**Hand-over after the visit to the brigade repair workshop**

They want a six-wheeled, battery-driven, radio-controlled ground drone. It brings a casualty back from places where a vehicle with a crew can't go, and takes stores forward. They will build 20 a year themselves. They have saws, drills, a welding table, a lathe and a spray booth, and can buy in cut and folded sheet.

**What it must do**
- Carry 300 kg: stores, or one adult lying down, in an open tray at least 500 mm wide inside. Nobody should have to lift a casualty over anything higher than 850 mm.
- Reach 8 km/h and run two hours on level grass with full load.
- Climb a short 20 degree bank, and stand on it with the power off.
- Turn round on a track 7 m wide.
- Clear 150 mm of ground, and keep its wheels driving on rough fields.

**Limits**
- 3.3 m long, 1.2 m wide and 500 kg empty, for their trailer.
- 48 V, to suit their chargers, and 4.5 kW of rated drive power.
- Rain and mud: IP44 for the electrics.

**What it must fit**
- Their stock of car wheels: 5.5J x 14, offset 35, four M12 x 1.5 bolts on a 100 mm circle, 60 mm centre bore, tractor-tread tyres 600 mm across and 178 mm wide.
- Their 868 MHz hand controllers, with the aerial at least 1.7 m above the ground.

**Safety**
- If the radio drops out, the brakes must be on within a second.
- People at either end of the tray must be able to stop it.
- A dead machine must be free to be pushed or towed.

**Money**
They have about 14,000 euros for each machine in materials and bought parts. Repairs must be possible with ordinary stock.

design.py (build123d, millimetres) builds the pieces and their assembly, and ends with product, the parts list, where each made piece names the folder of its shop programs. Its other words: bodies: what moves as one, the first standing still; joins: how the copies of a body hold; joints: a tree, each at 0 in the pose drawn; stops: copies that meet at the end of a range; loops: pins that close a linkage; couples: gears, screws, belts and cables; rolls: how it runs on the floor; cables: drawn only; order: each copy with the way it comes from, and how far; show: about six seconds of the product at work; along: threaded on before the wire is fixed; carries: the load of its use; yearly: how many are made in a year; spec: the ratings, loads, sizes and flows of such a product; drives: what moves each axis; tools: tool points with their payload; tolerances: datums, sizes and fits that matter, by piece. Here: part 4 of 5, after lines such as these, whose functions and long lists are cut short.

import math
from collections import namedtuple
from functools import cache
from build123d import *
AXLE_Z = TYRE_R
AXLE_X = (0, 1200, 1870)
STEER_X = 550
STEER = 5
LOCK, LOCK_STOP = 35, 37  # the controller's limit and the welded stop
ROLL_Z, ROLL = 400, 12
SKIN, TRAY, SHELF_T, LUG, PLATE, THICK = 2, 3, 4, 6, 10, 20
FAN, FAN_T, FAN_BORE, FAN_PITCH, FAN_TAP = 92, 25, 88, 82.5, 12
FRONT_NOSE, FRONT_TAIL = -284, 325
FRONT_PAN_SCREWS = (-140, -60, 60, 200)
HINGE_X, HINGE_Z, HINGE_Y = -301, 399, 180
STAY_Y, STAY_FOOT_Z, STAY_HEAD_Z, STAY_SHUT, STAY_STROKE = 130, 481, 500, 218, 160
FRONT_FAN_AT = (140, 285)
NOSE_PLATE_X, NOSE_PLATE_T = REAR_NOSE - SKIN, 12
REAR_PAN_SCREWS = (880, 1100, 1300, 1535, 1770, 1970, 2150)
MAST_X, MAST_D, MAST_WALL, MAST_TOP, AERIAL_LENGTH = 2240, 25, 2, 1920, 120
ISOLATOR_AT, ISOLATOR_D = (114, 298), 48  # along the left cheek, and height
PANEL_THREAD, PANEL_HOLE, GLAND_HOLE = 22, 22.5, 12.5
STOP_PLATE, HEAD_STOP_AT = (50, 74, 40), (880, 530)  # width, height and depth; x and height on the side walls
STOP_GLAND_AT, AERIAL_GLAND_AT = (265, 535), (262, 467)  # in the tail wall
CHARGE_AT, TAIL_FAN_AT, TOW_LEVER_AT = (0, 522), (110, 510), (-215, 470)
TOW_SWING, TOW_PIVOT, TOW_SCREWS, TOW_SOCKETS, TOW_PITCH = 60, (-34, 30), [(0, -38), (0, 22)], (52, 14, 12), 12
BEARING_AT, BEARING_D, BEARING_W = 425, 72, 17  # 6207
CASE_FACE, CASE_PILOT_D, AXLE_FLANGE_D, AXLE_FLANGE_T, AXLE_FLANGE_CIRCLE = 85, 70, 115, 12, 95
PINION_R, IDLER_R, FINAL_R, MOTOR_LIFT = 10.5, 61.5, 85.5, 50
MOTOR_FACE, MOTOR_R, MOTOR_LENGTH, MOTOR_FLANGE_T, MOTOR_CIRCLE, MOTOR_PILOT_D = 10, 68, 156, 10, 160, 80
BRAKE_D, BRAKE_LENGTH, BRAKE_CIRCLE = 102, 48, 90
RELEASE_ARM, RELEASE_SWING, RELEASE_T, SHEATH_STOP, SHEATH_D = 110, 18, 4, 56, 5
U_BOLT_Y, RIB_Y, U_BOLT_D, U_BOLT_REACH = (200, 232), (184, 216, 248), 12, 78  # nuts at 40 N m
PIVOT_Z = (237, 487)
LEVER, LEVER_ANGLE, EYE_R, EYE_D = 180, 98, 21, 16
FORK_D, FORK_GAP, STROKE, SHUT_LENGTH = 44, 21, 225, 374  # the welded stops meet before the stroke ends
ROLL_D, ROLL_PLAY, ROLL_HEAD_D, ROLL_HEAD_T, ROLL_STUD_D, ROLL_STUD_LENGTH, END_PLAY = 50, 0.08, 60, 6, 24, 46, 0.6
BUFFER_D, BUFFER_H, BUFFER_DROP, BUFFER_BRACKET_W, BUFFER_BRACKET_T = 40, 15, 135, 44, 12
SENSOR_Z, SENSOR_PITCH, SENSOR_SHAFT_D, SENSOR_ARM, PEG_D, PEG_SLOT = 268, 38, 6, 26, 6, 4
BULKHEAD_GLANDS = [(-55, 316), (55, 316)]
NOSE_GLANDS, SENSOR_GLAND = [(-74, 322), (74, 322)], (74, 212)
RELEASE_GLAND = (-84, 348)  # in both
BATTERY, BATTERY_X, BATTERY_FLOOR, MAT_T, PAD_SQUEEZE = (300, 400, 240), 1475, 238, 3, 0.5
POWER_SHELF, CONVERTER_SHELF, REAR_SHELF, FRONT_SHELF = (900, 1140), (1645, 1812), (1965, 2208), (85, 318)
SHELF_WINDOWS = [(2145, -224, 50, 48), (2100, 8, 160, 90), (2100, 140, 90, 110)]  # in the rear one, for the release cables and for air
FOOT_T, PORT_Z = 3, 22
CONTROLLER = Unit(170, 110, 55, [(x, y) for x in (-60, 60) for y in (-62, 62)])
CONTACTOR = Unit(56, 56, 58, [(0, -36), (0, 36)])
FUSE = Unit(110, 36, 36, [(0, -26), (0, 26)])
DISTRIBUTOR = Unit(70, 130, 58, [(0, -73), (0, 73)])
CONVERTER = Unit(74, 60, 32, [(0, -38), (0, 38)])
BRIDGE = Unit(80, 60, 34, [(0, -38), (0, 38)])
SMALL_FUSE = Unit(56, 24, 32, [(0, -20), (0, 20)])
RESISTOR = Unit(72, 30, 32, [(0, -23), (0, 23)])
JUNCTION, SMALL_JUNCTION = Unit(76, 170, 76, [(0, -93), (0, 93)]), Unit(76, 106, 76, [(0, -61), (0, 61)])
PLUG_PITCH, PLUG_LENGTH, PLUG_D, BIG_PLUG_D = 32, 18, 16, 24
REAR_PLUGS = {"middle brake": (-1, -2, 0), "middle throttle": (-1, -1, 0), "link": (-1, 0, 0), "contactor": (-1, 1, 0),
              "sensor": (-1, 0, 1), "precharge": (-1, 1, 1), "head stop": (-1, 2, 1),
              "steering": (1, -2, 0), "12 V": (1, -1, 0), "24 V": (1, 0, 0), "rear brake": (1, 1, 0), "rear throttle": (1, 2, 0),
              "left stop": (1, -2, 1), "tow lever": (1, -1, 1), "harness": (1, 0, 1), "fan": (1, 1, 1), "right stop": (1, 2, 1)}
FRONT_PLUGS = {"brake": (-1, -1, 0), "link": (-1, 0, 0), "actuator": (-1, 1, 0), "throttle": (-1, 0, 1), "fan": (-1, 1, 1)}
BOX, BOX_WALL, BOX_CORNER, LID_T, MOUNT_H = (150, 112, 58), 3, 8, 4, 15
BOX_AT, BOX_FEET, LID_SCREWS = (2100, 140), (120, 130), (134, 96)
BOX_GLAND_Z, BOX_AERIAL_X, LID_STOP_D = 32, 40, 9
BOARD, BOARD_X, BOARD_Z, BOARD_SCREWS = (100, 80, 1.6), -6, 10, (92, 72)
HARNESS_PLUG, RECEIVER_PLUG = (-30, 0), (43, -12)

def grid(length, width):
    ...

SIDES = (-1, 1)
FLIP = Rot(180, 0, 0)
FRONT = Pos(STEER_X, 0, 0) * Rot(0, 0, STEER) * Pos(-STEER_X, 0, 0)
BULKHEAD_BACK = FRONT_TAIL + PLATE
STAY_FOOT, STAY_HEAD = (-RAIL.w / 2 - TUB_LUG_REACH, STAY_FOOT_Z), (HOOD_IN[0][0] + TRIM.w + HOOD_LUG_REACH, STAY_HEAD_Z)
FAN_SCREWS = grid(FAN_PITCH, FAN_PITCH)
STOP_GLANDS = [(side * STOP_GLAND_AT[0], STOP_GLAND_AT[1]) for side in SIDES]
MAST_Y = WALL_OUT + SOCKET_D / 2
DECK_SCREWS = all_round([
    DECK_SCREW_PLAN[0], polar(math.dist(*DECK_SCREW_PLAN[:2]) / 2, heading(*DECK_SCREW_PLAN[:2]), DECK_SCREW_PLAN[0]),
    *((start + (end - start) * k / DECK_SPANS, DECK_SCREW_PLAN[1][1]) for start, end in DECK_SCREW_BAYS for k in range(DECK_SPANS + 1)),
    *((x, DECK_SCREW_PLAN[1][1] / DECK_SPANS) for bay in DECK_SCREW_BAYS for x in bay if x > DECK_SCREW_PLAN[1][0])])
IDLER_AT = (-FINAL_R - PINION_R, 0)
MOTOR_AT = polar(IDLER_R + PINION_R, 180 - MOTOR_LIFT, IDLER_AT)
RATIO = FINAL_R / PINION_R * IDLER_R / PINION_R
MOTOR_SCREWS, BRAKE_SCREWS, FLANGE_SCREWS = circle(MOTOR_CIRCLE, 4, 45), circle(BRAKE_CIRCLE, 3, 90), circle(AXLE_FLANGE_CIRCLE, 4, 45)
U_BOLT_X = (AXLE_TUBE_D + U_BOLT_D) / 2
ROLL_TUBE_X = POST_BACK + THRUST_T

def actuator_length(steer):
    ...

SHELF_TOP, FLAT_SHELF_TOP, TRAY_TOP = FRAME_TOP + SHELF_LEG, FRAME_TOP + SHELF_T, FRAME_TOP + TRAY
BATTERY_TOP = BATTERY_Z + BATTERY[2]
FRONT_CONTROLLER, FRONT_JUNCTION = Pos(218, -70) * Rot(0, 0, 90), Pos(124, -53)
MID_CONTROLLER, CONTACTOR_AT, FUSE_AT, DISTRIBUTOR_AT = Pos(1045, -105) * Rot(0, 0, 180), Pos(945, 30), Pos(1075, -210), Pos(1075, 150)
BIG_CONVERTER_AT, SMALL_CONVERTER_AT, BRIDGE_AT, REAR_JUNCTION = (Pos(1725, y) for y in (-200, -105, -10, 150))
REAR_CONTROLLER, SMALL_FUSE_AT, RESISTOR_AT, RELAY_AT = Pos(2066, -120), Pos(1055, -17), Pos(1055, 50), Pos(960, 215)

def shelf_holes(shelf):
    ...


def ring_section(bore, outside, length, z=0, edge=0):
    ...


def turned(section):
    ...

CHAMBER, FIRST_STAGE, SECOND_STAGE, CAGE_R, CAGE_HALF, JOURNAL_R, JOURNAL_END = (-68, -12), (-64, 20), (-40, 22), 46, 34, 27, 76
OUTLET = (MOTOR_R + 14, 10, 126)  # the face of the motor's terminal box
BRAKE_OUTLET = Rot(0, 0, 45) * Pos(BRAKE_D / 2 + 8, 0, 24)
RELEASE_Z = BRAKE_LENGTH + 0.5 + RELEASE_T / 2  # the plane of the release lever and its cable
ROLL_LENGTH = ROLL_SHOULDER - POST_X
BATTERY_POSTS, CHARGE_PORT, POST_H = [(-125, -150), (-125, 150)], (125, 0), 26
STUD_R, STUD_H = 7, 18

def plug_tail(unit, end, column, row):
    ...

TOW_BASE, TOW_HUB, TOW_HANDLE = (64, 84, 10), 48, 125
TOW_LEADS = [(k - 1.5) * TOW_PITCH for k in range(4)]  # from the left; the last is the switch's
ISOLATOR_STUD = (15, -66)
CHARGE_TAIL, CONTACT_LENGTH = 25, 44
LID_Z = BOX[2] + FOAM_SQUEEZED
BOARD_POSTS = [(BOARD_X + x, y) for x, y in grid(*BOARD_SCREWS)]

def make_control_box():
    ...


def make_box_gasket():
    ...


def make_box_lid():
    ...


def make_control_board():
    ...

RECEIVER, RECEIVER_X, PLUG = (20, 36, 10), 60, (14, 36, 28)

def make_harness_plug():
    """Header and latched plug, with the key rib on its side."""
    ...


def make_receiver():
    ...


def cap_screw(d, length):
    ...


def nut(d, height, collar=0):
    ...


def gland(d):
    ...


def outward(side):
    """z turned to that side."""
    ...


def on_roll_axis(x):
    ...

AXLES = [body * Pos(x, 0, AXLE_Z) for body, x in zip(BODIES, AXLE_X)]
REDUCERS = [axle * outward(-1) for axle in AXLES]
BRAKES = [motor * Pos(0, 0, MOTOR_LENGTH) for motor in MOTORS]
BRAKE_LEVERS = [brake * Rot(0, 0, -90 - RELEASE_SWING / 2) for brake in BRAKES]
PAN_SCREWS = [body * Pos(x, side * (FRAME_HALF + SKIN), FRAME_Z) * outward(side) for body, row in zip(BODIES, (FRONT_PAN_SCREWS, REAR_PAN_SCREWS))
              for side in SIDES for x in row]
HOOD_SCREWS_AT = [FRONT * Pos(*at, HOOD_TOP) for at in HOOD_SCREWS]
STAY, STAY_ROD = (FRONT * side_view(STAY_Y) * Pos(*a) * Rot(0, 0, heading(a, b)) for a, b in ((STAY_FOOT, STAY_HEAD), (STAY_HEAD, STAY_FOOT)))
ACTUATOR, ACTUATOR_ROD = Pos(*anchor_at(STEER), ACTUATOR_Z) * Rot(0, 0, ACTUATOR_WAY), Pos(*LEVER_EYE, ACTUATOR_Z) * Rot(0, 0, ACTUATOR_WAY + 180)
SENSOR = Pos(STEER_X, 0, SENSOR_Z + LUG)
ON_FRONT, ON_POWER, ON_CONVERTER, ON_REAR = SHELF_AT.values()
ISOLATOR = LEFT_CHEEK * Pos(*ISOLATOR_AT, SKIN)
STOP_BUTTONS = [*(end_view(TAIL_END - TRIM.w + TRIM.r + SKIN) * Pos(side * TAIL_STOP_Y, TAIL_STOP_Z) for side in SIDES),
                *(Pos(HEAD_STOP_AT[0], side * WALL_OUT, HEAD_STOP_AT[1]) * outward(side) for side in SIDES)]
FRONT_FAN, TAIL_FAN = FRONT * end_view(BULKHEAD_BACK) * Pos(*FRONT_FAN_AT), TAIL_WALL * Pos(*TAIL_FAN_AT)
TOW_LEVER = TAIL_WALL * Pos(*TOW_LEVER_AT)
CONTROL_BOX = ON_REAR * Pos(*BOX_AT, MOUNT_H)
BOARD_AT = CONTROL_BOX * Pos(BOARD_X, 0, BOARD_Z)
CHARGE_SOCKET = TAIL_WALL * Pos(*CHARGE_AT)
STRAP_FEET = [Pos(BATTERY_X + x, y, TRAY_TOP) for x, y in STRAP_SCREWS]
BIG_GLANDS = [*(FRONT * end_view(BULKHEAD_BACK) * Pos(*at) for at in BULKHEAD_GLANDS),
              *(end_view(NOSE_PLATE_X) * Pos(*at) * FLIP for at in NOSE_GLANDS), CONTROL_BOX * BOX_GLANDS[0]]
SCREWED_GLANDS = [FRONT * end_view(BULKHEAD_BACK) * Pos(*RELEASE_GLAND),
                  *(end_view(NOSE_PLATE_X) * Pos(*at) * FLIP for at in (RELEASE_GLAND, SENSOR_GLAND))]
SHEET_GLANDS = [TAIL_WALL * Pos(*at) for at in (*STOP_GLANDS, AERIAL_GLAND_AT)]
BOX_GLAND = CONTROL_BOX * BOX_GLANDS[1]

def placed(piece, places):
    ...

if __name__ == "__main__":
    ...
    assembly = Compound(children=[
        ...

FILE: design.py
        CONTROL_BOX * make_control_box(),  # Control box-1
        *placed(cap_screw(4, 8), [CONTROL_BOX * Pos(*at, BOX_WALL) for at in grid(*BOX_FEET)]),  # Mount screw
        *placed(turned(ring_section(3, 4, 4, -4)), [CONTROL_BOX * Pos(*at, BOARD_Z) for at in BOARD_POSTS]),  # Board insert
        *placed(turned(ring_section(4, 5, 6, -6)), [CONTROL_BOX * Pos(*at, LID_Z) for at in grid(*LID_SCREWS)]),  # Lid insert
        BOARD_AT * make_control_board(),  # Control board-1
        BOARD_AT * Pos(*HARNESS_PLUG, BOARD[2]) * make_harness_plug(),  # Harness plug-1
        *placed(cap_screw(3, 6), [BOARD_AT * Pos(*at, BOARD[2]) for at in grid(*BOARD_SCREWS)]),  # Board screw
        CONTROL_BOX * Pos(RECEIVER_X, 0, BOX_WALL) * make_receiver(),  # Radio receiver-1
        CONTROL_BOX * Pos(0, 0, BOX[2]) * make_box_gasket(),  # Box gasket-1
        CONTROL_BOX * Pos(0, 0, LID_Z) * make_box_lid(),  # Box lid-1
        *placed(cap_screw(4, 10), [CONTROL_BOX * Pos(*at, LID_Z + LID_T) for at in grid(*LID_SCREWS)]),  # Lid screw
        *placed(gland(20), BIG_GLANDS),  # Big gland
        *placed(gland(12), [*SCREWED_GLANDS, *SHEET_GLANDS, BOX_GLAND]),  # Small gland
        BIG_GLANDS[4] * Pos(0, 0, -BOX_WALL) * FLIP * nut(20, 5),  # Big gland nut-1
        *placed(nut(12, 6), [*(place * Pos(0, 0, -SKIN) * FLIP for place in SHEET_GLANDS), BOX_GLAND * Pos(0, 0, -BOX_WALL) * FLIP]),  # Small gland nut
    ])


# ================================================================ the product
OLIVE = "#565e34 paint"
S235, S355, EPDM = "mild steel S235", "structural steel S355", "rubber EPDM"
UP, DOWN, NOSE, TAIL, LEFT, RIGHT = (0, 0, 1), (0, 0, -1), (-1, 0, 0), (1, 0, 0), (0, -1, 0), (0, 1, 0)
AXLE_NAMES, SIDE_NAMES = ("front", "middle", "rear"), ("left", "right")


def made(material, finish, names, **words):
    return {name: {"folder": name.lower().replace(" ", "_").replace("-", "_"), "material": material, "finish": finish, **words}
            for name in names.split(", ")}


def bought(what, material, finish, grams, threads=(), **words):
    return {"bought": what, "material": material, "finish": finish, "grams": grams, **({"threads": list(threads)} if threads else {}), **words}


def standard(finish, names):
    return {name: {"bought": size, "finish": finish} for name, size in names.items()}


def thread(male, d, pitch, start, end, at=(0, 0)):
    return {"male": male, "d": d, "pitch": pitch, "from": [*at, start], "to": [*at, end]}


def copies(name, first=1, last=None):
    return [f"{name}-{n}" for n in range(first, (last or first) + 1)]


def each(names, first=1, last=None):
    return [copy for name in names.split(", ") for copy in copies(name, first, last)]


def share(names, k, count=1, skip=0):
    """The copies that belong to the k-th axle, wheel or side."""
    return each(names, skip + k * count + 1, skip + (k + 1) * count)


def numbers(vector):
    return [round(n, 4) for n in vector]


def point(place, *at):
    return numbers((place * Pos(*at)).position if at else place.position)


def way(place, vector=UP):
    return numbers((place * Pos(vector)).position - place.position)


WHEEL = "wheel 5.5J x 14 ET35, 4 x 100, with a tubeless tractor-tread tyre 175/65 R14 and its valve"
GEARING = "axle reducer 47.7:1, 500 N m, two spur stages in a sealed oil bath, outputs splined to JIS D 2001, 30 x 28 x 1"
REDUCER = f"{GEARING}, with an open bevel differential"
LOCKER = f"{GEARING}, with an automatic locking differential, locked in drive and in braking"
MOTOR = "brushless motor 48 V 1500 W 3800 rpm, 3.8 N m, 10 N m peak, IP54, with Hall encoder and thermistor"
BRAKE = "spring-applied brake 24 V 20 W, 10 N m, enclosed, with a cam release lever for a cable"
RELEASE_LEVER = "over-centre release lever for three Bowden cables, 35 travel, with a locking trigger and an NC interlock switch 6 A, IP67"
HOOD_STAY = "hydraulic damper stay 8/18, 160 stroke, 1500 N, damped both ways, with a cushioned end stop"
WHEEL_BEARING = "deep-groove ball bearing 6207-2RS, 35 x 72 x 17"
PIVOT_BEARING = "spherical plain bearing GE30ES-2RS, 30 x 47 x 22"
LINEAR_ACTUATOR = (f"electro-hydraulic linear actuator 48 V 600 W, 6000 N, {STROKE} stroke, 75 mm/s unloaded and 55 at full load, IP67, "
                   "with load-holding valves, a manual bypass valve for a 6 mm key, and shock valves that open at 11 kN")
ANGLE_SENSOR = "angle sensor, sealed potentiometer 5 kOhm 120 degrees, IP67"
ISOLATOR_SWITCH = "battery isolator switch 60 V 250 A, quarter-turn key with a detent, IP65"
STOP_BUTTON = "emergency stop button 22 mm, latching, one NC contact 6 A in a sealed block, IP67"
CASE_THREADS = [*(thread(False, 10, 1.5, side * CASE_FACE, side * (CASE_FACE - 15), at) for side in SIDES for at in FLANGE_SCREWS),
                *(thread(False, 8, 1.25, MOTOR_FACE, MOTOR_FACE - 18, (MOTOR_AT[0] + x, MOTOR_AT[1] + y)) for x, y in MOTOR_SCREWS)]
LOCKER_PARTS = {"Reducer case": "Locker case", "Input pinion": "Locker pinion", "Idler gear": "Locker idler", "Differential": "Locker cage",
                "Side gear": "Locker dog"}


def gears(names, k, count=1):
    """The k-th axle's copies of these parts of a reducer."""
    return [copy for name in names.split(", ") for copy in (share(LOCKER_PARTS[name], k - 1, count) if k else share(name, 0, count))]


PIECES = {
    **made(S355, OLIVE,
           "Rear rail, Rear corner tube, Rear end tube, Front nose tube, Front corner tube, Front rail, Front brace, Front end tube, "
           "Anchor beam, Saddle, Saddle rib, Nose plate, Roll bulkhead, Front bulkhead, Clevis plate, Clevis web, Clevis block, Anchor lug, Lower lug, "
           "Upper lug, Yoke post, Roll housing, Roll flange, Tow eye, Axle tube, Axle flange, Bearing housing, Buffer bracket, "
           "Buffer tie, Bumper, Mast, Guard bar, Guard post, Tow beam, Axle key, Roll collar, Hood catch"),
    **made(S235, OLIVE,
           "Cross member, Left cheek, Right cheek, Tail skin, Tail wall, Left wall, Right wall, Coaming, Rear pan, Nose rim, Corner rim, "
           "Short rim, Long rim, Tail tray, Cross bar, Tail post, Deck frame, Deck post, Hood beam, Middle fender, Tail fender, "
           "Rear stand-off, Mast socket, Fender gusset, Nose skin, Front cheek, Front pan, Front stand-off, Tub lug, Hood top, Hood nose, "
           "Hood side, Hood lug, Hood post, Hood front rail, Hood side rail, Hood rear rail, Fender wall, Left fender, Right fender, "
           "Fender edge, Short leg, Short grab bar, Front leg, Middle leg, Long grab bar, Tail leg, Sensor bracket, "
           "Battery tray, Battery strap, Front shelf, Power shelf, Converter shelf, Rear shelf, Right middle fender, Pan sill, Stop plate, Tail strut"),
    **made("aluminium 5052-H32", OLIVE, "Front deck, Middle deck, Rear deck"),
    **made("steel C45", OLIVE, "Hub, Hub cap"),
    **made("steel C45", "zinc steel", "Hinge pin, Pivot spacer, Thrust plate"),
    **made("alloy steel 42CrMo4", "blackened steel", "Half shaft, Steering pin, Actuator pin"),
    **made("alloy steel 42CrMo4", OLIVE, "Roll shaft", threads=[thread(True, ROLL_STUD_D, 3, ROLL_LENGTH + 6, ROLL_LENGTH + ROLL_STUD_LENGTH)]),
    **made("phosphor bronze", "bronze", "Roll bush, Thrust washer"),
    **made(EPDM, "black rubber", "Battery mat, Strap pad"),
    **made("foam", "black rubber", "Deck gasket, Box gasket"),  # closed-cell EPDM
    **made("ASA", "dark grey plastic", "Control box"),
    **made("aluminium 5052-H32", "aluminium", "Box lid"),
    **made("FR4", "green plastic", "Control board"),
    "Tyre": bought(WHEEL, "rubber", "#2b2b2b rubber", 8000),
    "Rim": bought(WHEEL, "steel", "#3a3a3c paint", 6500),
    "Tyre valve": bought(WHEEL, "rubber", "black rubber", 12),
    "Wheel bolt": bought("wheel bolt M12 x 1.5, class 10.9, 60 degree seat", "steel", "zinc steel", 42, [thread(True, 12, 1.5, -3.4, -20)]),
    "Wheel bearing inner": bought(WHEEL_BEARING, "steel", "steel", 100),
    "Wheel bearing outer": bought(WHEEL_BEARING, "steel", "steel", 190),
    "Circlip": bought("circlip DIN 472, 72 x 2.5", "spring steel", "blackened steel", 17, flexible=True),
    "Lip seal": bought("radial shaft seal 52 x 72 x 8, NBR", "rubber NBR", "black rubber", 22),
    "U-bolt": bought("U-bolt M12 for a 60 tube, class 8.8", "steel", "zinc steel", 235,
                     [thread(True, U_BOLT_D, 1.75, U_BOLT_REACH - 40, U_BOLT_REACH, (side * U_BOLT_X, 0)) for side in SIDES]),
    "Reducer case": bought(REDUCER, "aluminium", "aluminium", 3600, CASE_THREADS),
    "Input pinion": bought(REDUCER, "steel", "steel", 200),
    "Idler gear": bought(REDUCER, "steel", "steel", 1000),
    "Differential": bought(REDUCER, "steel", "steel", 3300),
    "Side gear": bought(REDUCER, "steel", "steel", 400),
    "Locker case": bought(LOCKER, "aluminium", "aluminium", 3600, CASE_THREADS),
    "Locker pinion": bought(LOCKER, "steel", "steel", 200),
    "Locker idler": bought(LOCKER, "steel", "steel", 1000),
    "Locker cage": bought(LOCKER, "steel", "steel", 3500),
    "Locker dog": bought(LOCKER, "steel", "steel", 450),
    "Motor stator": bought(MOTOR, "aluminium", "black paint", 4300,
                           [thread(False, 5, 0.8, MOTOR_LENGTH, MOTOR_LENGTH - 13, at) for at in BRAKE_SCREWS]),
    "Motor rotor": bought(MOTOR, "steel", "steel", 2200),
    "Brake magnet": bought(BRAKE, "steel", "zinc steel", 1500),
    "Brake disc": bought(BRAKE, "steel", "steel", 200),
    "Brake lever": bought(BRAKE, "steel", "zinc steel", 120),
    "Tow lever base": bought(RELEASE_LEVER, "aluminium", OLIVE, 220, [thread(False, 6, 1, 0, TOW_BASE[2], at) for at in TOW_SCREWS]),
    "Tow lever": bought(RELEASE_LEVER, "steel", OLIVE, 260),
    "Stay body": bought(HOOD_STAY, "steel", "black paint", 140),
    "Stay rod": bought(HOOD_STAY, "steel", "chrome", 90),
    "Steering bearing inner": bought(PIVOT_BEARING, "steel", "blackened steel", 70),
    "Steering bearing outer": bought(PIVOT_BEARING, "steel", "blackened steel", 90),
    "Actuator body": bought(LINEAR_ACTUATOR, "aluminium", "dark grey paint", 5800),
    "Actuator rod": bought(LINEAR_ACTUATOR, "stainless steel", "stainless steel", 1200),
    "Angle sensor": bought(ANGLE_SENSOR, "plastic", "black plastic", 35),
    "Sensor shaft": bought(ANGLE_SENSOR, "stainless steel", "stainless steel", 10),
    "Roll buffer": bought("buffer 40 x 15, 90 Shore A, 10 kN, with an M8 stud", "rubber PU", "black rubber", 40,
                          [thread(True, 8, 1.25, 0, -BUFFER_BRACKET_T)]),
    "Grease nipple": bought("grease nipple DIN 71412 A, M6", "steel", "zinc steel", 3, [thread(True, 6, 1, 0, -5)]),
    "Socket ring": bought("ring nut M22 x 1.5", "plastic", "black plastic", 2, [thread(False, PANEL_THREAD, 1.5, 0, 4)]),
    "Charge socket": bought("two-pole keyed panel socket 22 mm, 60 V 25 A, shrouded, IP67, with cap", "plastic", "black plastic", 30,
                            [thread(True, 22, 1.5, 0, -12)]),
    "Flush rivet nut": bought("blind rivet nut M6, countersunk, ribbed", "steel", "zinc steel", 3, [thread(False, 6, 1, -5, -13)], set=True),
    "Deck rivet nut": bought("blind rivet nut M6, closed end, ribbed, with a sealing flat head", "steel", "zinc steel", 7,
                             [thread(False, 6, 1, -6, -17)], set=True),
    "Aerial": bought("868 MHz sleeve aerial in a sealed radome, with its coaxial lead", "plastic", OLIVE, 60),
    "Battery": bought(
        "LiFePO4 battery 51.2 V 100 Ah with BMS protection and thermistors, 100 A, 200 A peak, charge port with a 30 A fuse, sealed case IP65",
        "plastic", "dark grey plastic", 45000),
    "Motor controller": bought("brushless motor controller 48 V, 35 A, 90 A peak, reversing and regenerative, with an enable input, potted, IP66",
                               "aluminium", "aluminium", 900),
    "Contactor": bought("sealed DC contactor 80 V 200 A, coil 12 V 0.3 A", "plastic", "black plastic", 400),
    "Main fuse": bought("sealed fuse box IP65 with a 200 A 80 V fuse", "plastic", "black plastic", 150),
    "Fuse block": bought("sealed fuse box IP65 with minus bar, 80 V: three 60 A fuses, one 25 A and one 5 A", "plastic", "black plastic", 450),
    "Control fuse": bought("sealed fuse box IP65 with a 5 A 80 V fuse", "plastic", "black plastic", 40),
    "Precharge resistor": bought("aluminium-clad resistor 6.8 ohm 100 W", "aluminium", "aluminium", 110),
    "Precharge relay": bought("sealed DC relay 80 V 10 A, coil 12 V 0.1 A", "plastic", "black plastic", 50),
    "Converter 24 V": bought("DC converter 48 V to 24 V, 5 A 120 W, current-limited, potted, IP67", "aluminium", "aluminium", 280),
    "Converter 12 V": bought("DC converter 48 V to 12 V, 5 A 60 W, potted, IP67", "aluminium", "aluminium", 230),
    "Steering driver": bought("H-bridge motor driver 48 V, limited to 20 A, PWM, direction and enable, potted, IP66", "aluminium",
                              "black anodised aluminium", 160),
    "Junction box": bought("junction box with 17 keyed circular plugs and 20 A terminals, IP65", "plastic", "grey plastic", 480),
    "Front junction box": bought("junction box with 5 keyed circular plugs and 20 A terminals, IP65", "plastic", "grey plastic", 220),
    "Fan": bought("axial fan 92 x 92 x 25, 24 V 10 W, 170 m3/h, with finger guards, IP68", "aluminium", "black paint", 200,
                  [thread(False, 4, 0.7, 0, FAN_TAP, at) for at in FAN_SCREWS]),
    "Isolator switch": bought(ISOLATOR_SWITCH, "plastic", OLIVE, 240, [thread(True, ISOLATOR_D, 1.5, 0, -20)]),
    "Isolator key": bought(ISOLATOR_SWITCH, "plastic", OLIVE, 20),
    "Isolator nut": bought("ring nut M48 x 1.5", "plastic", "black plastic", 9, [thread(False, ISOLATOR_D, 1.5, 0, -8)]),
    "Stop button": bought(STOP_BUTTON, "plastic", "red plastic", 30, [thread(True, 22, 1.5, -SKIN, -11)]),
    "Stop contact": bought(STOP_BUTTON, "plastic", "black plastic", 30, [thread(False, 22, 1.5, -SKIN, -12)]),
    "Radio receiver": bought("radio control receiver 868 MHz, 5 V 0.1 A, serial output with failsafe", "plastic", "black plastic", 12),
    "Harness plug": bought("20-way keyed and latched plug with its board header, Micro-Fit 3.0", "plastic", "black plastic", 12),
    "Rubber mount": bought("rubber mount 15 x 15, M4 stud and nut", "rubber NR", "black rubber", 7,
                           [thread(True, 4, 0.7, 0, -6), thread(False, 4, 0.7, MOUNT_H, MOUNT_H - 6)]),
    "Big gland": bought("cable gland M20 x 1.5 for 10 to 14, IP68", "brass", "nickel", 32, [thread(True, 20, 1.5, 0, -8)]),
    "Big gland nut": bought("gland lock nut M20 x 1.5", "brass", "nickel", 8, [thread(False, 20, 1.5, 0, 5)]),
    **standard("zinc steel",
               {"Deck screw with thread lock": "ISO7380 M6x20", "Mast screw with thread lock": "ISO4026 M6x8",
                "Pan screw with thread lock": "ISO4762 M6x16", "Sill screw with thread lock": "ISO7380 M6x12",
                "Strap screw with thread lock": "ISO4762 M6x16", "Pin screw with thread lock": "ISO4762 M6x16",
                "Brake screw with thread lock": "ISO4762 M5x60", "Lever screw with thread lock": "ISO4762 M6x10",
                "Motor screw with thread lock": "ISO4762 M8x25", "Hub screw with thread lock": "ISO4762 M12x25",
                "Flange screw with thread lock": "ISO4762 M10x25", "Roll screw with thread lock": "ISO4762 M12x25",
                "Collar screw with thread lock": "ISO4762 M10x25", "Collar washer": "ISO7089 M10", "Hood screw": "ISO4762 M8x16",
                "Sensor screw with thread lock": "ISO4762 M4x8", "Shelf screw with thread lock": "ISO4762 M4x8",
                "Front fan screw with thread lock": "ISO4762 M4x20", "Tail fan screw with thread lock": "ISO4762 M4x10",
                "Mount screw": "ISO4762 M4x8", "Lid screw": "ISO4762 M4x10", "Board screw": "ISO4762 M3x6", "Earth screw": "ISO7380 M6x12",
                "Earth nut": "ISO7040 M6", "Saddle nut": "ISO7040 M12", "Roll nut": "ISO7040 M24", "Small gland nut": "ISO4035 M12x1.5"}),
    **standard("stainless steel", {"Hinge clip": "DIN6799 6", "Actuator clip": "DIN6799 12"}),
    **standard("brass", {"Board insert": "INSERT M3x4", "Lid insert": "INSERT M4x6"}),
    **standard("black plastic", {"Small gland": "GLAND M12"}),
}

# ---------------------------------------------------------------- what moves as one
FRONT_SCREWS = len(shelf_holes("Front shelf"))
FRONT_BODY = [
    *each("Front nose tube, Front end tube, Nose skin, Front pan, Bumper, Tow eye, Tow beam, Front bulkhead, Clevis web, Anchor beam, "
          "Anchor lug, Actuator pin, Actuator clip, Front shelf, Motor controller, Front junction box, Reducer case, Motor stator, "
          "Brake magnet, Fan, Small gland"),
    *each("Front corner tube, Front rail, Front brace, Front cheek, Front stand-off, Saddle, Steering pin, Steering bearing inner, "
          "Big gland, Axle tube, Axle flange, Axle key, Bearing housing, Wheel bearing outer, Circlip, Lip seal", 1, 2),
    *each("Clevis block, Pivot spacer, Pan sill, Hood catch", 1, 2), *share("Saddle rib", 0, 2 * len(RIB_Y)),
    *each("Tub lug, Hinge pin, Hinge clip", 1, 3),
    *each("Clevis plate, Pin screw with thread lock, U-bolt, Motor screw with thread lock, Sill screw with thread lock, "
          "Front fan screw with thread lock", 1, 4),
    *each("Pan screw with thread lock, Flush rivet nut, Saddle nut, Flange screw with thread lock", 1, 8),
    *copies("Brake screw with thread lock", 1, 3), *copies("Shelf screw with thread lock", 1, FRONT_SCREWS)]
YOKE = [*each("Lower lug, Upper lug, Yoke post, Roll shaft, Thrust plate, Roll nut, Sensor bracket, Angle sensor"),
        *each("Steering bearing outer, Grease nipple, Sensor screw with thread lock", 1, 2),
        *each("Actuator pin, Actuator clip", 2)]
HOOD = [*each("Hood top, Hood nose, Hood beam, Left fender, Right fender"), *copies("Hood post", 1, 8), *copies("Hood lug", 1, 3),
        *each("Hood side, Hood front rail, Hood side rail, Hood rear rail, Fender wall, Fender edge, Short leg, Short grab bar, Front leg", 1, 2),
        *each("Hinge pin, Hinge clip", 4)]
WHEEL_NAMES = [f"{axle} {side} wheel" for axle in AXLE_NAMES for side in SIDE_NAMES]
CARRIERS = ("front body", "rear body", "rear body")

MOVING = {
    "rear body": [], "yoke": YOKE, "front body": FRONT_BODY, "hood": HOOD, "stay": ["Stay body-1"], "stay rod": ["Stay rod-1"],
    **{f"{side} hood screw": share("Hood screw", k) for k, side in enumerate(SIDE_NAMES)},
    "isolator key": ["Isolator key-1"], "tow lever": ["Tow lever-1"],
    "actuator": ["Actuator body-1"], "actuator rod": ["Actuator rod-1"], "sensor arm": ["Sensor shaft-1"],
    **{name: [*share("Tyre, Rim, Tyre valve, Hub, Hub cap, Hub screw with thread lock, Half shaft, Wheel bearing inner", k),
              gears("Side gear", k // 2, 2)[k % 2], *share("Wheel bolt", k, 4), *([] if k % 2 else gears("Differential", k // 2))]
       for k, name in enumerate(WHEEL_NAMES)},
    **{f"{axle} idler": gears("Idler gear", k) for k, axle in enumerate(AXLE_NAMES)},
    **{f"{axle} rotor": [*gears("Input pinion", k), *share("Motor rotor, Brake disc", k)] for k, axle in enumerate(AXLE_NAMES)},
    **{f"{axle} brake lever": share("Brake lever", k) for k, axle in enumerate(AXLE_NAMES)},
}
MIDDLE_FENDERS = each("Middle fender, Right middle fender")


# ---------------------------------------------------------------- joins
def joined(kind, table):
    return [[one, other, kind] for one, others in table.items() for other in others]


def side_welds(k):
    """MIG fillets on the left (0) or right (1) side; long seams on the 2 mm skins are stitched and sealed."""
    n, hand = k + 1, SIDE_NAMES[k].capitalize()
    return joined("weld", {
        f"Rear rail-{n}": [*each("Rear end tube, Cross member, Roll bulkhead, Battery tray, Power shelf, Converter shelf, Rear shelf"),
                           f"Rear corner tube-{n}", f"Saddle-{n + 2}", f"Saddle-{n + 4}",
                           *share("Deck post", k, 4), *share("Guard post", k, 2)],
        f"Guard bar-{n}": [f"Guard post-{n}", f"Guard post-{n + 2}"],
        "Tail tray-1": each("Stop plate, Tail strut", n),
        f"Tail strut-{n}": each("Tail skin, Tail wall"),
        f"Rear corner tube-{n}": ["Nose plate-1", f"{hand} cheek-1", f"{hand} wall-1"],
        "Nose plate-1": [f"{hand} cheek-1", f"{hand} wall-1", f"Buffer bracket-{n}"],
        "Buffer tie-1": [f"Buffer bracket-{n}"],
        f"{hand} wall-1": [f"Rear rail-{n}", *each("Tail wall, Coaming, Deck frame, Tail tray"),
                           MIDDLE_FENDERS[k], *each("Long rim, Tail fender, Fender gusset", n)],
        "Coaming-1": each("Corner rim, Short rim", n),
        f"Corner rim-{n}": ["Nose rim-1", f"Short rim-{n}"],
        f"Long rim-{n}": ["Tail tray-1", "Cross bar-4"],
        "Deck frame-1": [f"Cross bar-{n}", *share("Deck post", k, 4)],
        f"Rear stand-off-{n}": ["Tail skin-1", "Bumper-2"],
        MIDDLE_FENDERS[k]: [f"Tail fender-{n}", f"Middle leg-{n}", f"Short leg-{n + 2}"],
        f"Tail fender-{n}": [f"Fender gusset-{n}", f"Fender edge-{n + 2}", f"Short leg-{n + 4}", f"Tail leg-{n}"],
        f"Short grab bar-{n + 2}": [f"Middle leg-{n}", f"Short leg-{n + 2}"],
        f"Long grab bar-{n}": [f"Short leg-{n + 4}", f"Tail leg-{n}"],
        f"Front corner tube-{n}": ["Front nose tube-1", f"Front rail-{n}", "Nose skin-1"],
        f"Front rail-{n}": [*each("Front brace, Saddle", n), "Anchor beam-1"],
        f"Front brace-{n}": ["Front end tube-1", f"Front cheek-{n}"],
        "Front bulkhead-1": [*each("Front cheek, Hood catch", n), *share("Clevis plate", k, 2)],
        "Clevis web-1": [f"Clevis plate-{n + 1}"],
        f"Clevis block-{n}": share("Clevis plate", k, 2),
        "Nose skin-1": each("Front stand-off, Tub lug", n),
        f"Front stand-off-{n}": each("Bumper, Front nose tube, Tow beam"),
        "Hood top-1": [*each("Hood side, Fender wall", n), *share("Hood post", k, 4)],
        "Hood nose-1": each("Hood side, Hood lug", n),
        f"Hood front rail-{n}": [f"Hood post-{4 * k + 1}", f"Hood side rail-{n}"],
        f"Hood side rail-{n}": [*copies("Hood post", 4 * k + 2, 4 * k + 3), *each("Hood rear rail, Fender wall", n)],
        f"Hood rear rail-{n}": [f"Hood post-{4 * k + 4}"],
        f"{hand} fender-1": each("Fender wall, Fender edge, Short leg, Front leg", n),
        f"Short grab bar-{n}": each("Short leg, Front leg", n),
    })


def rear_pan_copies(name, k):
    return share(name, k, len(REAR_PAN_SCREWS), 2 * len(FRONT_PAN_SCREWS))


STRAP_NUTS, DECK_NUTS = share("Flush rivet nut", 0, len(STRAP_FEET), len(PAN_SCREWS)), copies("Deck rivet nut", 1, len(DECK_SCREWS))
JOINS = [
    ["Yoke post-1", "Roll shaft-1", "press"],  # and then welded
    *side_welds(0), *side_welds(1),
    *joined("weld", {
        "Rear end tube-1": each("Tail skin, Tail wall"), "Tail wall-1": each("Deck frame, Tail tray"),
        "Coaming-1": each("Nose plate, Nose rim, Deck frame"), "Tail tray-1": ["Cross bar-3", "Mast socket-1"],
        "Cross bar-3": copies("Tail post", 1, 3), "Cross bar-4": copies("Tail post", 1, 3),
        "Front nose tube-1": each("Nose skin, Tow beam"), "Nose skin-1": ["Pan sill-1"],
        "Front bulkhead-1": [*each("Front end tube, Clevis web"), "Pan sill-2"], "Nose plate-1": ["Buffer tie-1", "Pan sill-3"],
        "Anchor beam-1": ["Anchor lug-1", "Tub lug-3"], "Hood beam-1": ["Hood lug-3"], "Bumper-1": ["Tow eye-1"],
        "Front shelf-1": each("Front rail, Front end tube"), "Hood top-1": each("Hood nose, Hood beam"), "Hood nose-1": ["Hood beam-1"],
        "Yoke post-1": each("Lower lug, Upper lug, Roll shaft, Sensor bracket"), "Roll housing-1": ["Roll flange-1"],
        **{f"Saddle-{k + 1}": share("Saddle rib", k, len(RIB_Y)) for k in range(6)},
        **{f"Axle tube-{n}": each("Axle flange, Bearing housing, Axle key", n) for n in range(1, 7)}}),
    *joined("press", {
        "Roll housing-1": copies("Roll bush", 1, 2), "Lower lug-1": ["Steering bearing outer-1"], "Upper lug-1": ["Steering bearing outer-2"],
        "Control box-1": each("Board insert, Lid insert", 1, 4),  # knurled, and melted in
        **{f"Half shaft-{n}": [f"Wheel bearing inner-{n}"] for n in range(1, 7)},
        **{f"Bearing housing-{n}": [f"Lip seal-{n}"] for n in range(1, 7)}}),
    *joined("stake", {
        **{f"Front rail-{k + 1}": share("Flush rivet nut", k, len(FRONT_PAN_SCREWS)) for k in (0, 1)},
        **{f"Rear rail-{k + 1}": rear_pan_copies("Flush rivet nut", k) for k in (0, 1)},
        "Battery tray-1": STRAP_NUTS, "Deck frame-1": DECK_NUTS}),
    *joined("snap", {f"Bearing housing-{n}": [f"Circlip-{n}"] for n in range(1, 7)}),
    *joined("glue", {"Mast-1": ["Aerial-1"],
                     "Control box-1": ["Radio receiver-1"], "Battery tray-1": ["Battery mat-1"], "Battery strap-1": ["Strap pad-1"],
                     "Battery strap-2": ["Strap pad-2"]}),
    ["Harness plug-1", "Control board-1", "solder"],  # only the header is soldered; the plug latches into it
]


# ---------------------------------------------------------------- joints and drives
def hinge(name, on, moves, place, axis=UP, **words):
    return {"name": name, "type": "hinge", "on": on, "moves": moves, "at": point(place), "axis": way(place, axis), **words}


def hood_angle(stay):
    """The angle at the hood's hinge between the stay's two pins, when they are that far apart."""
    foot, head = (math.dist(pin, (HINGE_X, HINGE_Z)) for pin in (STAY_FOOT, STAY_HEAD))
    return math.degrees(math.acos((foot ** 2 + head ** 2 - stay ** 2) / (2 * foot * head)))


STAY_LENGTH = math.dist(STAY_FOOT, STAY_HEAD)
HOOD_OPEN = math.floor(10 * (hood_angle(STAY_SHUT + STAY_STROKE) - hood_angle(STAY_LENGTH))) / 10
UNSCREWED, SENSOR_RANGE = 12 * 360, 60
ACTUATOR_FORCE, ACTUATOR_SPEED = 6000, 55
MOTOR_RPM, AXLE_RATED, AXLE_PEAK = 3800, 165, 435  # 3.8 and 10 N m at the motor, 92 % through the reducer
STEER_ARM = min(abs(actuator_length(steer + 0.5) - actuator_length(steer - 0.5)) / math.radians(1) for steer in (-LOCK, LOCK))
STEER_TORQUE = round(ACTUATOR_FORCE * STEER_ARM / 1000, -1)  # at full lock
PAYLOAD = 300

JOINTS = [
    # Passive: uneven ground moves it.
    hinge("body roll", "rear body", "yoke", on_roll_axis(ROLL_TUBE_X), range=[-ROLL, ROLL], holds_by="load"),
    hinge("steering", "yoke", "front body", Pos(STEER_X, 0, sum(PIVOT_Z) / 2), range=[-LOCK - STEER, LOCK - STEER]),
    hinge("actuator swing", "front body", "actuator", ACTUATOR, range=[-15, 15]),
    {"name": "actuator stroke", "type": "slide", "on": "actuator", "moves": "actuator rod", "at": point(ACTUATOR), "axis": way(ACTUATOR, TAIL),
     "range": [SHUT_LENGTH - actuator_length(STEER), SHUT_LENGTH + STROKE - actuator_length(STEER)]},
    hinge("angle sensor", "yoke", "sensor arm", SENSOR, range=[-SENSOR_RANGE - STEER, SENSOR_RANGE - STEER]),
    hinge("isolator", "rear body", "isolator key", ISOLATOR, range=[0, 90], holds_by=["Isolator switch-1", "Isolator key-1"]),
    *({"name": f"{side} hood screw", "type": "screw", "on": "front body", "moves": f"{side} hood screw", "at": point(screw), "axis": list(UP),
       "pitch": 1.25, "range": [0, UNSCREWED], "comes_out": True} for side, screw in zip(SIDE_NAMES, HOOD_SCREWS_AT)),
    # Lifted by hand. The stay slows its fall either way, and holds it open past centre, clear of the tow eye.
    hinge("hood", "front body", "hood", FRONT * Pos(HINGE_X, 0, HINGE_Z), LEFT, range=[0, HOOD_OPEN],
          after={f"{side} hood screw": UNSCREWED for side in SIDE_NAMES}, holds_by="hand"),
    hinge("stay swing", "front body", "stay", STAY, range=[-5, 15]),
    {"name": "stay stroke", "type": "slide", "on": "stay", "moves": "stay rod", "at": point(STAY), "axis": way(STAY, TAIL),
     "range": [STAY_SHUT - STAY_LENGTH, STAY_SHUT + STAY_STROKE - STAY_LENGTH]},
    # Pulled back, it frees all three brakes and opens the stop loop, so that a dead drone can be pushed or towed.
    hinge("tow lever", "rear body", "tow lever", TOW_LEVER * Pos(0, *TOW_PIVOT), TAIL, range=[0, TOW_SWING],
          holds_by=["Tow lever base-1", "Tow lever-1"]),
    *(hinge(f"{axle} brake release", CARRIERS[k], f"{axle} brake lever", BRAKES[k] * Pos(0, 0, BRAKE_LENGTH), range=[0, RELEASE_SWING])
      for k, axle in enumerate(AXLE_NAMES)),
    *(hinge(name, CARRIERS[k // 2], name, AXLES[k // 2] * Pos(0, SIDES[k % 2] * (BEARING_AT + BEARING_W / 2), 0), LEFT)
      for k, name in enumerate(WHEEL_NAMES)),
    *(hinge(f"{axle} {part}", CARRIERS[k], f"{axle} {part}", REDUCERS[k] * Pos(*at, CHAMBER[1])) for k, axle in enumerate(AXLE_NAMES)
      for part, at in (("idler", IDLER_AT), ("rotor", MOTOR_AT))),
]
# The front differential is open, for steering. The other two are locked, and free only a wheel that the ground turns faster than its
# fellow, as in a bend. Each cage goes with its left wheel, and the wheels turn as on a straight run
COUPLES = [
    *({"follows": f"{axle} {follows}", "drive": f"{axle} {drive}", "ratio": ratio, "between": between, "unit": True}
      for k, axle in enumerate(AXLE_NAMES) for follows, drive, ratio, between in (
          ("right wheel", "left wheel", 1, [gears("Side gear", k, 2)[1], *gears("Differential", k)]),
          ("idler", "left wheel", -FINAL_R / PINION_R, gears("Idler gear, Differential", k)),
          ("rotor", "idler", -IDLER_R / PINION_R, gears("Input pinion, Idler gear", k)))),
    *({"follows": f"{axle} brake release", "drive": "tow lever", "ratio": RELEASE_SWING / TOW_SWING, "cable": True} for axle in AXLE_NAMES)]
# The steering's speed is that at full load, and its brake is the actuator's load-holding valves.
DRIVES = [
    {"joint": "steering", "by": each("Actuator body, Actuator rod"), "rated": STEER_TORQUE, "peak": STEER_TORQUE,
     "speed": math.floor(math.degrees(ACTUATOR_SPEED / LEVER)), "brake": True},
    *({"joint": f"{axle} left wheel", "by": share("Motor stator, Motor rotor", k), "rated": AXLE_RATED, "peak": AXLE_PEAK,
       "speed": round(6 * MOTOR_RPM / RATIO), "brake": True} for k, axle in enumerate(AXLE_NAMES)),
]


# ---------------------------------------------------------------- cables
def cable(d, colour, *legs, bend=3.3):
    """Each leg is a body and the corners of a run that is tied to it, bent at so many diameters; between legs the cable hangs free."""
    through = []
    for body, *corners in legs:
        corners = [Vector(point(FRONT, *at) if body == "front body" else at) for at in corners]
        ways = [(b - a).normalized() for a, b in zip(corners, corners[1:])]
        stations = [(corners[0], ways[0])]
        for corner, come, go in zip(corners[1:], ways, ways[1:]):
            tangent = bend * d * math.tan(math.radians(come.get_angle(go) / 2))
            stations += [(corner - come * tangent, come), (corner + go * tangent, go)]
        through += [[body, numbers(at), numbers(heading)] for at, heading in [*stations, (corners[-1], ways[-1])]]
    return {"d": d, "finish": f"{colour} rubber", "through": through}


def rear(*corners):
    return ("rear body", *corners)


def front(*corners):
    return ("front body", *corners)


HIGH, LOW, STUDS = SHELF_TOP + PORT_Z, FLAT_SHELF_TOP + PORT_Z, SHELF_TOP + CONTACTOR.height + 10
OVERHEAD, UNDER = 530, 431  # where runs cross over and under the others
RAIL_LANE = (245, 398)  # the rear controller's feed is tied along the right rail, well below the cut edges of battery tray and converter shelf
RISER_X = POWER_SHELF[0] - 10
FUSED_BEND_X = POWER_SHELF[0] - 25  # the lead from the main fuse turns down well clear of the shelf's cut edge
OUTLET_X, OUTLET_Z, PHASE_Y, HALL_Y = MOTOR_AT[0] + OUTLET[0], AXLE_Z + MOTOR_AT[1] + OUTLET[1], -124, -148


def port(unit, place, end, y=None, z=HIGH):
    """On the terminal block at a unit's front (-1) or rear (1) end."""
    return place.position.X + end * unit.length / 2, place.position.Y if y is None else y, z


def stud(unit, place, side, end):
    return place.position.X + end * STUD_R, place.position.Y + side * unit.width / 4, STUDS


def rear_plug(name):
    return point(ON_CONVERTER * REAR_JUNCTION, *plug_tail(JUNCTION, *REAR_PLUGS[name]))


def front_plug(name, x):
    """From a plug of the front junction box to its lead's first bend."""
    tail = point(Pos(0, 0, FLAT_SHELF_TOP) * FRONT_JUNCTION, *plug_tail(SMALL_JUNCTION, *FRONT_PLUGS[name]))
    return tail, (x, *tail[1:])


def isolator_lead(side):
    """From the foot of the riser to one of the isolator's studs."""
    tip, inward = Vector(point(ISOLATOR, side * ISOLATOR_STUD[0], 0, ISOLATOR_STUD[1])), Vector(way(ISOLATOR, DOWN))
    return tuple(tip + inward * (RISER_X - tip.X) / inward.X), tuple(tip)


def brake_on(x):
    """The brake of the axle at x, in the frame of its own body."""
    return Pos(x, 0, AXLE_Z) * outward(-1) * Pos(*MOTOR_AT, MOTOR_FACE + MOTOR_LENGTH)


def brake_lead(x):
    """Out of the brake, and up to its first bend."""
    return point(brake_on(x) * BRAKE_OUTLET), point(brake_on(x) * BRAKE_OUTLET, 12, 0, 0)


def joint_loop(k, rear_run, front_run):
    """Through the k-th glands of nose plate and bulkhead, with a free arch that is long enough for full lock and roll."""
    (y, z), (front_y, front_z) = NOSE_GLANDS[k], BULKHEAD_GLANDS[k]
    return (rear(*rear_run, (790, y, z), (NOSE_PLATE_X - 66, y, z), (NOSE_PLATE_X - 73, y, z + 38)),
            front((BULKHEAD_BACK + 73, front_y, front_z + 38), (BULKHEAD_BACK + 66, front_y, front_z), *front_run))


def lane(plug, rear_x, side_y, front_x=None, y=None):
    """From the rear junction box round the battery's right side, which leaves its hatch free, and across to y."""
    tail = rear_plug(plug)
    run = tail, (rear_x, *tail[1:]), (rear_x, side_y, tail[2]), (1580, side_y, tail[2]), (1400, side_y, OVERHEAD)
    return (*run, (front_x, side_y, OVERHEAD), (front_x, y, OVERHEAD)) if front_x else run


def left_lane(front_x, side_y, rear_x, end):
    """Round the battery's left side to the converter shelf."""
    return (front_x, side_y, UNDER), (1520, side_y, UNDER), (1590, side_y, HIGH), (rear_x, side_y, HIGH), (rear_x, end[1], HIGH), end


def into(plug, x):
    """The last bend of a lead that comes to the rear junction box from behind."""
    tail = rear_plug(plug)
    return (x, *tail[1:]), tail


def u_turn(unit, place, x, plug):
    """From a unit on the converter shelf round to the rear junction box."""
    start = port(unit, place, 1)
    return start, (x, start[1], HIGH), *into(plug, x)


def tail_stop_lead(k):
    """From a tail button forward under the tray, into the hull."""
    (y, z), contact = STOP_GLANDS[k], point(STOP_BUTTONS[k], 0, 0, -CONTACT_LENGTH)
    return contact, (2400, *contact[1:]), (2300, y, z), (2020, y, z)


def tow_socket(k, z=-TOW_SOCKETS[2]):
    return point(TOW_LEVER, TOW_LEADS[k], 0, z)


def sheath_stop(k):
    return point(brake_on(AXLE_X[k]), SHEATH_STOP - 12, -RELEASE_ARM, RELEASE_Z)


def release_lane(k, y):
    """From the tow lever's base down through the rear shelf, to the lane under the axles."""
    socket = tow_socket(k, TOW_BASE[2])
    return socket, (SHELF_WINDOWS[0][0], *socket[1:]), (SHELF_WINDOWS[0][0], y, RELEASE_LOW)


def release_cable(k, *legs):
    """From the tow lever's cross bar to the k-th brake's lever."""
    # Wire and sheath are drawn as one
    return cable(SHEATH_D, "black", ("tow lever", *(tow_socket(k, TOW_PIVOT[1] - gap) for gap in (4, 6))), *legs,
                 (f"{AXLE_NAMES[k]} brake lever", *(point(BRAKE_LEVERS[k], RELEASE_ARM, gap, RELEASE_Z) for gap in (8, 6))), bend=10)


BRAKE_Y, BRAKE_Z = brake_lead(0)[1][1:]
RELEASE_Y, RELEASE_LOW = sheath_stop(0)[1:]
ARCH_FOOT, ARCH_REACH, ARCH_AT = 55, 78, (RELEASE_GLAND[0] - 20, RELEASE_GLAND[1] + 40)  # the front release cable's slack over the centre joint
POST_Z, UPPER = BATTERY_TOP + POST_H - 8, HIGH + PLUG_PITCH
POSTS = [(BATTERY_X + x - 9, y, POST_Z) for x, y in BATTERY_POSTS]
FRONT_PORT_Y = [FRONT_CONTROLLER.position.Y + end * CONTROLLER.length / 2 for end in SIDES]
BOX_Z = CONTROL_BOX.position.Z + BOX_GLAND_Z

# Rails
# 48 V: battery, 51.2 V, 100 A and 200 A peak -> main fuse -> isolator -> contactor -> fuse block, and back to the minus post, in 35 mm2.
#       A 60 A fuse and a 2 x 10 mm2 cable to each motor controller (33 A; its draw is limited to 58 A); 25 A and 2 x 2.5 mm2 to the
#       steering driver (15 A, limited to 20 A); 5 A and 2 x 1 mm2 to the 24 V converter.
#       The control fuse, 5 A, taps the contactor's inlet for the 12 V converter, and for the resistor and relay that precharge the
#       controllers (8.6 A at first, then 0.6 A for them and the fans); that relay is closed only for two seconds before the contactor.
#       Charging, 25 A: tail socket -> 2 x 4 mm2 -> the battery's own fused port.
# 24 V: converter, 5 A -> rear junction box -> both fans (0.4 A each) and, through the board's 4 A fuse and brake relay, the three
#       brakes (0.85 A each).
# 12 V: converter, 5 A -> rear junction box -> harness -> control board; a third core brings the pack's voltage to be read.
#  5 V: the board's regulator feeds the receiver (0.1 A); the microcontroller module's own feeds the angle sensor.
# Loads and inputs
# Each axle motor: its controller, by a 3 x 6 mm2 phase cable; its Hall encoder and thermistor by a 6-core cable; throttle, reverse and
#       enable come from the board.
# Actuator: the steering driver, by two 2.5 mm2 cores of the link over the centre joint, which also takes the front brake, throttle and fan.
# Angle sensor: an analogue input of the board. Aerial: the receiver, by a coaxial lead up the mast.
# Fans: they run with the contactor and blow inward; the air passes controllers and motors, and leaves by the pans' axle slots.
# Stop loop: 12 V from the board, through the four stop buttons and the tow lever's switch in series, feeds the coils of the run, brake
#       and precharge relays, the contactor's coil (0.3 A) and the enable inputs of all four drivers. When it opens, or the board's
#       watchdog runs out, the drives are cut off and the brakes close, whatever the software does and whatever the motors feed back.
# Brake release: a Bowden cable from the tow lever to each brake's lever.
# Battery leads end in ring lugs under rubber boots, and the runs are tied to posts and shelves every 250; lugs, boots and ties aren't drawn
CABLES = [
    # battery leads
    cable(12, "red", rear(POSTS[0], (1290, *POSTS[0][1:]), (1200, FUSE_AT.position.Y, HIGH), port(FUSE, FUSE_AT, 1))),
    cable(12, "red", rear(port(FUSE, FUSE_AT, -1), (FUSED_BEND_X, FUSE_AT.position.Y, HIGH), *isolator_lead(1))),
    cable(12, "red", rear(stud(CONTACTOR, CONTACTOR_AT, -1, -1), (RISER_X, -60, STUDS), *isolator_lead(-1))),
    cable(12, "red", rear(stud(CONTACTOR, CONTACTOR_AT, 1, 1), stud(DISTRIBUTOR, DISTRIBUTOR_AT, -1, -1))),
    cable(12, "black", rear(POSTS[1], (1290, *POSTS[1][1:]), (1200, 182, STUDS), stud(DISTRIBUTOR, DISTRIBUTOR_AT, 1, 1))),
    cable(9, "black", rear((BATTERY_X + CHARGE_PORT[0] + 9, CHARGE_PORT[1], POST_Z), (1650, CHARGE_PORT[1], POST_Z), (1750, *CHARGE_AT),
                           point(CHARGE_SOCKET, 0, 0, -CHARGE_TAIL))),
    # to the controllers, the steering driver and the converters
    cable(13, "orange", *joint_loop(1, (port(DISTRIBUTOR, DISTRIBUTOR_AT, -1, 150), (800, 130, HIGH)),
                                    ((230, 55, 316), (230, 70, LOW), (230, FRONT_PORT_Y[1], LOW)))),
    cable(13, "orange", rear(port(DISTRIBUTOR, DISTRIBUTOR_AT, -1, 115), (905, 115, HIGH), (905, -105, HIGH), port(CONTROLLER, MID_CONTROLLER, -1))),
    cable(13, "orange", rear(port(DISTRIBUTOR, DISTRIBUTOR_AT, 1, 200), (1150, 200, HIGH), (1280, *RAIL_LANE), (1800, *RAIL_LANE),
                             (1880, RAIL_LANE[0], UNDER), (2000, 0, LOW), (2200, 0, LOW), (2200, -100, LOW),
                             port(CONTROLLER, REAR_CONTROLLER, 1, -100, LOW))),
    *(cable(d, colour, rear(port(DISTRIBUTOR, DISTRIBUTOR_AT, 1, y), (1160, y, HIGH), (1230, y, UNDER), (front_x, y, UNDER),
                            *left_lane(front_x, side_y, rear_x, end)))
      for d, colour, y, front_x, side_y, rear_x, end in (
          (6, "orange", 100, 1284, -262, 1658, port(CONVERTER, BIG_CONVERTER_AT, -1)),
          (5, "black", 112, 1292, -253, 1650, port(CONVERTER, SMALL_CONVERTER_AT, -1, -115)),
          (8, "orange", 128, 1312, -215, 1633, port(BRIDGE, BRIDGE_AT, -1)))),
    cable(5, "red", rear(stud(CONTACTOR, CONTACTOR_AT, -1, 1), (980, 16, STUDS), (1005, -17, HIGH), port(SMALL_FUSE, SMALL_FUSE_AT, -1))),
    cable(5, "red", rear(port(SMALL_FUSE, SMALL_FUSE_AT, 1, -21), (1301, -21, HIGH), (1301, -60, UNDER),
                         *left_lane(1301, -246, 1643, port(CONVERTER, SMALL_CONVERTER_AT, -1, -95)))),
    cable(4, "red", rear(port(SMALL_FUSE, SMALL_FUSE_AT, 1, -13), (1115, -13, HIGH), (1115, 50, HIGH), port(RESISTOR, RESISTOR_AT, 1))),
    cable(4, "red", rear(port(RESISTOR, RESISTOR_AT, -1), (1000, 50, HIGH), (990, 100, 480), (912, 170, 480), (912, RELAY_AT.position.Y, HIGH),
                         port(SMALL_FUSE, RELAY_AT, -1))),
    cable(4, "red", rear(port(SMALL_FUSE, RELAY_AT, 1, 211), (1000, 211, HIGH), (1025, 195, HIGH), port(DISTRIBUTOR, DISTRIBUTOR_AT, -1, 195))),
    cable(6, "red", rear(*u_turn(CONVERTER, BIG_CONVERTER_AT, 1821, "24 V"))),
    cable(5, "red", rear(*u_turn(CONVERTER, SMALL_CONVERTER_AT, 1810, "12 V"))),
    cable(8, "black", rear(*u_turn(BRIDGE, BRIDGE_AT, 1797, "steering"))),
    # phase and Hall cables
    *(lead for d, colour, y, front_x, front_y in ((12, "orange", PHASE_Y, 195, -200), (6, "grey", HALL_Y, 230, -222)) for lead in (
        cable(d, colour,
              front((OUTLET_X, y, OUTLET_Z), (15, y, OUTLET_Z), (60, front_y, LOW), (front_x, front_y, LOW), (front_x, FRONT_PORT_Y[0], LOW))),
        cable(d, colour,
              rear((AXLE_X[1] + OUTLET_X, y, OUTLET_Z), (AXLE_X[1], y, OUTLET_Z), (AXLE_X[1], y, HIGH), port(CONTROLLER, MID_CONTROLLER, 1, y))),
        cable(d, colour,
              rear((AXLE_X[2] + OUTLET_X, y, OUTLET_Z), (1860, y, OUTLET_Z), (1925, y, LOW), port(CONTROLLER, REAR_CONTROLLER, -1, y, LOW))))),
    # over the centre joint, and on in the front body
    cable(11, "black", *joint_loop(0, (*lane("link", 1649, 232, 1294, -35), (1060, -35, OVERHEAD), (950, -30, 485), (800, -20, 485)),
                                   ((130, -55, 316), (45, -53, 385), *front_plug("link", 45)[::-1]))),
    cable(5, "grey", front(*front_plug("throttle", 58), (58, 42, LOW + PLUG_PITCH), (110, 42, LOW + PLUG_PITCH), (150, 42, LOW), (189, 42, LOW),
                           (189, FRONT_PORT_Y[1], LOW))),
    cable(5, "black", front(*brake_lead(0), (-30, -85, BRAKE_Z), (35, -85, BRAKE_Z), *front_plug("brake", 65)[::-1])),
    cable(7, "black", ("actuator", point(ACTUATOR, 83, 38, -37), point(ACTUATOR, 83, 38, -50)),
          front((110, 100, 392), (60, 60, 392), (60, -21, 392), *front_plug("actuator", 60)[::-1])),
    cable(4, "black", front(*front_plug("fan", 68), (68, 32, LOW + PLUG_PITCH), (125, 32, LOW + PLUG_PITCH), (125, 32, FRONT_FAN_AT[1]),
                            (FRONT_TAIL - FAN_T / 2, 32, FRONT_FAN_AT[1]), (FRONT_TAIL - FAN_T / 2, FRONT_FAN_AT[0] - FAN / 2, FRONT_FAN_AT[1]))),
    cable(5, "grey", rear(*lane("sensor", 1644, 247, 1274, 74), (1200, 74, 490), (RISER_X, 74, 490), (RISER_X, *SENSOR_GLAND),
                          (NOSE_PLATE_X - 34, *SENSOR_GLAND), (NOSE_PLATE_X - 44, SENSOR_GLAND[0], 204)),
          ("yoke", (STEER_X, 74, 250), (STEER_X, 74, SENSOR_Z + 20), (STEER_X, 14, SENSOR_Z + 20))),
    # brakes, throttles, coils and fan in the rear body
    cable(5, "black", rear(*brake_lead(AXLE_X[1]), (1250, BRAKE_Y, BRAKE_Z), (1280, -110, 480), *lane("middle brake", 1630, 213, 1314, -60)[::-1])),
    cable(5, "grey", rear(*lane("middle throttle", 1636, 220, 1306, -65), (1180, -65, HIGH), port(CONTROLLER, MID_CONTROLLER, 1, -65))),
    cable(5, "black",
          rear(*lane("contactor", 1658, 240, 1282, 25), (1100, 25, 490), (1050, 25, 490), (1000, 25, HIGH), port(CONTACTOR, CONTACTOR_AT, 1, 25))),
    cable(5, "black",
          rear(*lane("precharge", 1651, 254), (1200, 254, OVERHEAD), (1050, 240, HIGH), (1010, 219, HIGH), port(SMALL_FUSE, RELAY_AT, 1, 219))),
    cable(5, "black", rear(*brake_lead(AXLE_X[2]), (1850, BRAKE_Y, BRAKE_Z), (1850, BRAKE_Y, HIGH), *into("rear brake", 1850))),
    cable(5, "grey", rear(*into("rear throttle", 1870)[::-1], (1870, -40, HIGH), (1940, -80, LOW), port(CONTROLLER, REAR_CONTROLLER, -1, -80, LOW))),
    cable(4, "black", rear(point(TAIL_FAN, FAN / 2, 0, -SKIN - FAN_T / 2), point(TAIL_FAN, 72, 0, -SKIN - FAN_T / 2),
                           (1980, TAIL_FAN_AT[0] + 72, TAIL_FAN_AT[1]), *into("fan", 1900))),
    # stop loop; a second lead goes on from the right head button to the left one, and a sealed splice joins their return cores
    cable(5, "yellow", rear(*lane("head stop", 1658, 261), (1100, 261, OVERHEAD), (950, 215, HEAD_STOP_AT[1] - 7),
                            (HEAD_STOP_AT[0], 215, HEAD_STOP_AT[1] - 7), point(STOP_BUTTONS[3], 0, 7, -CONTACT_LENGTH))),
    cable(5, "yellow", rear(point(STOP_BUTTONS[3], 0, -7, -CONTACT_LENGTH), point(STOP_BUTTONS[2], 0, 7, -CONTACT_LENGTH))),
    cable(5, "yellow", rear(*tail_stop_lead(0), (1890, -240, UPPER), *into("left stop", 1890))),
    cable(5, "yellow", rear(*tail_stop_lead(1), *into("right stop", 1920))),
    cable(5, "yellow", rear(tow_socket(3), (2180, *tow_socket(3)[1:]), (2100, tow_socket(3)[1], UPPER), (1905, tow_socket(3)[1], UPPER),
                            *into("tow lever", 1905))),
    # brake release
    release_cable(0, rear(*release_lane(0, -243), (980, -243, RELEASE_LOW), (840, -200, RELEASE_GLAND[1] - 5), (750, *RELEASE_GLAND),
                          (NOSE_PLATE_X - ARCH_FOOT, *RELEASE_GLAND), (NOSE_PLATE_X - ARCH_REACH, *ARCH_AT)),
                  front((BULKHEAD_BACK + ARCH_REACH, *ARCH_AT), (BULKHEAD_BACK + ARCH_FOOT, *RELEASE_GLAND),
                        (260, *RELEASE_GLAND), (110, RELEASE_Y, RELEASE_LOW), sheath_stop(0))),
    release_cable(1, rear(*release_lane(1, -231), (1330, -231, RELEASE_LOW), (1260, RELEASE_Y, RELEASE_LOW), sheath_stop(1))),
    release_cable(2, rear(*release_lane(2, RELEASE_Y), sheath_stop(2))),
    # control box: harness, receiver lead and aerial lead
    cable(13, "black", rear(*into("harness", 1915)[::-1], (1970, BOX_AT[1], BOX_Z),
                            point(BOARD_AT, HARNESS_PLUG[0] - PLUG[0] / 2, 0, BOX_GLAND_Z - BOARD_Z))),
    *(cable(1.5, colour, rear(point(BOARD_AT, RECEIVER_PLUG[0], y, BOARD[2]), point(BOARD_AT, RECEIVER_PLUG[0], y, 20),
                              point(CONTROL_BOX, RECEIVER_X, y, BOARD_Z + 20),
                              point(CONTROL_BOX, RECEIVER_X, y, BOX_WALL + RECEIVER[2])))
      for colour, y in zip(("red", "black", "white", "green"), (RECEIVER_PLUG[1] + 2.5 * (k - 1.5) for k in range(4)))),
    cable(5, "black", rear(point(CONTROL_BOX, RECEIVER_X, 0, BOX_WALL + RECEIVER[2]), point(CONTROL_BOX, RECEIVER_X, 0, BOX_GLAND_Z),
                           point(CONTROL_BOX, BOX_AERIAL_X, 24, BOX_GLAND_Z),
                           (BOX_AT[0] + BOX_AERIAL_X, *AERIAL_GLAND_AT), (2275, *AERIAL_GLAND_AT), (2275, MAST_Y, 500), (MAST_X, MAST_Y, 540),
                           (MAST_X, MAST_Y, MAST_TOP - AERIAL_LENGTH - 25))),
]


# ---------------------------------------------------------------- order of assembly
def put(pieces, side, travel, place=Pos()):
    return {"put": each(pieces) if isinstance(pieces, str) else pieces, "from": way(place, side), "travel": travel}


def put_by(pieces, *moves, place=Pos()):
    return {"put": each(pieces) if isinstance(pieces, str) else pieces, "path": [way(place, move) for move in moves]}


def one_by_one(names, side, travel, place=Pos(), n=1):
    return [put([copy], side, travel, place) for copy in each(names, n)]


def group(name, first, *steps):
    return {"group": name, "steps": [{"put": first}, *steps]}


def hull_side(k):
    n, out = k + 1, (LEFT, RIGHT)[k]
    return [put([MIDDLE_FENDERS[k]], out, 300), *one_by_one("Tail fender, Fender gusset, Middle leg", out, 300, n=n),
            *one_by_one("Fender edge, Short leg, Short grab bar", out, 300, n=n + 2),
            put([f"Short leg-{n + 4}"], out, 60), *one_by_one("Tail leg, Long grab bar", out, 60, n=n)]
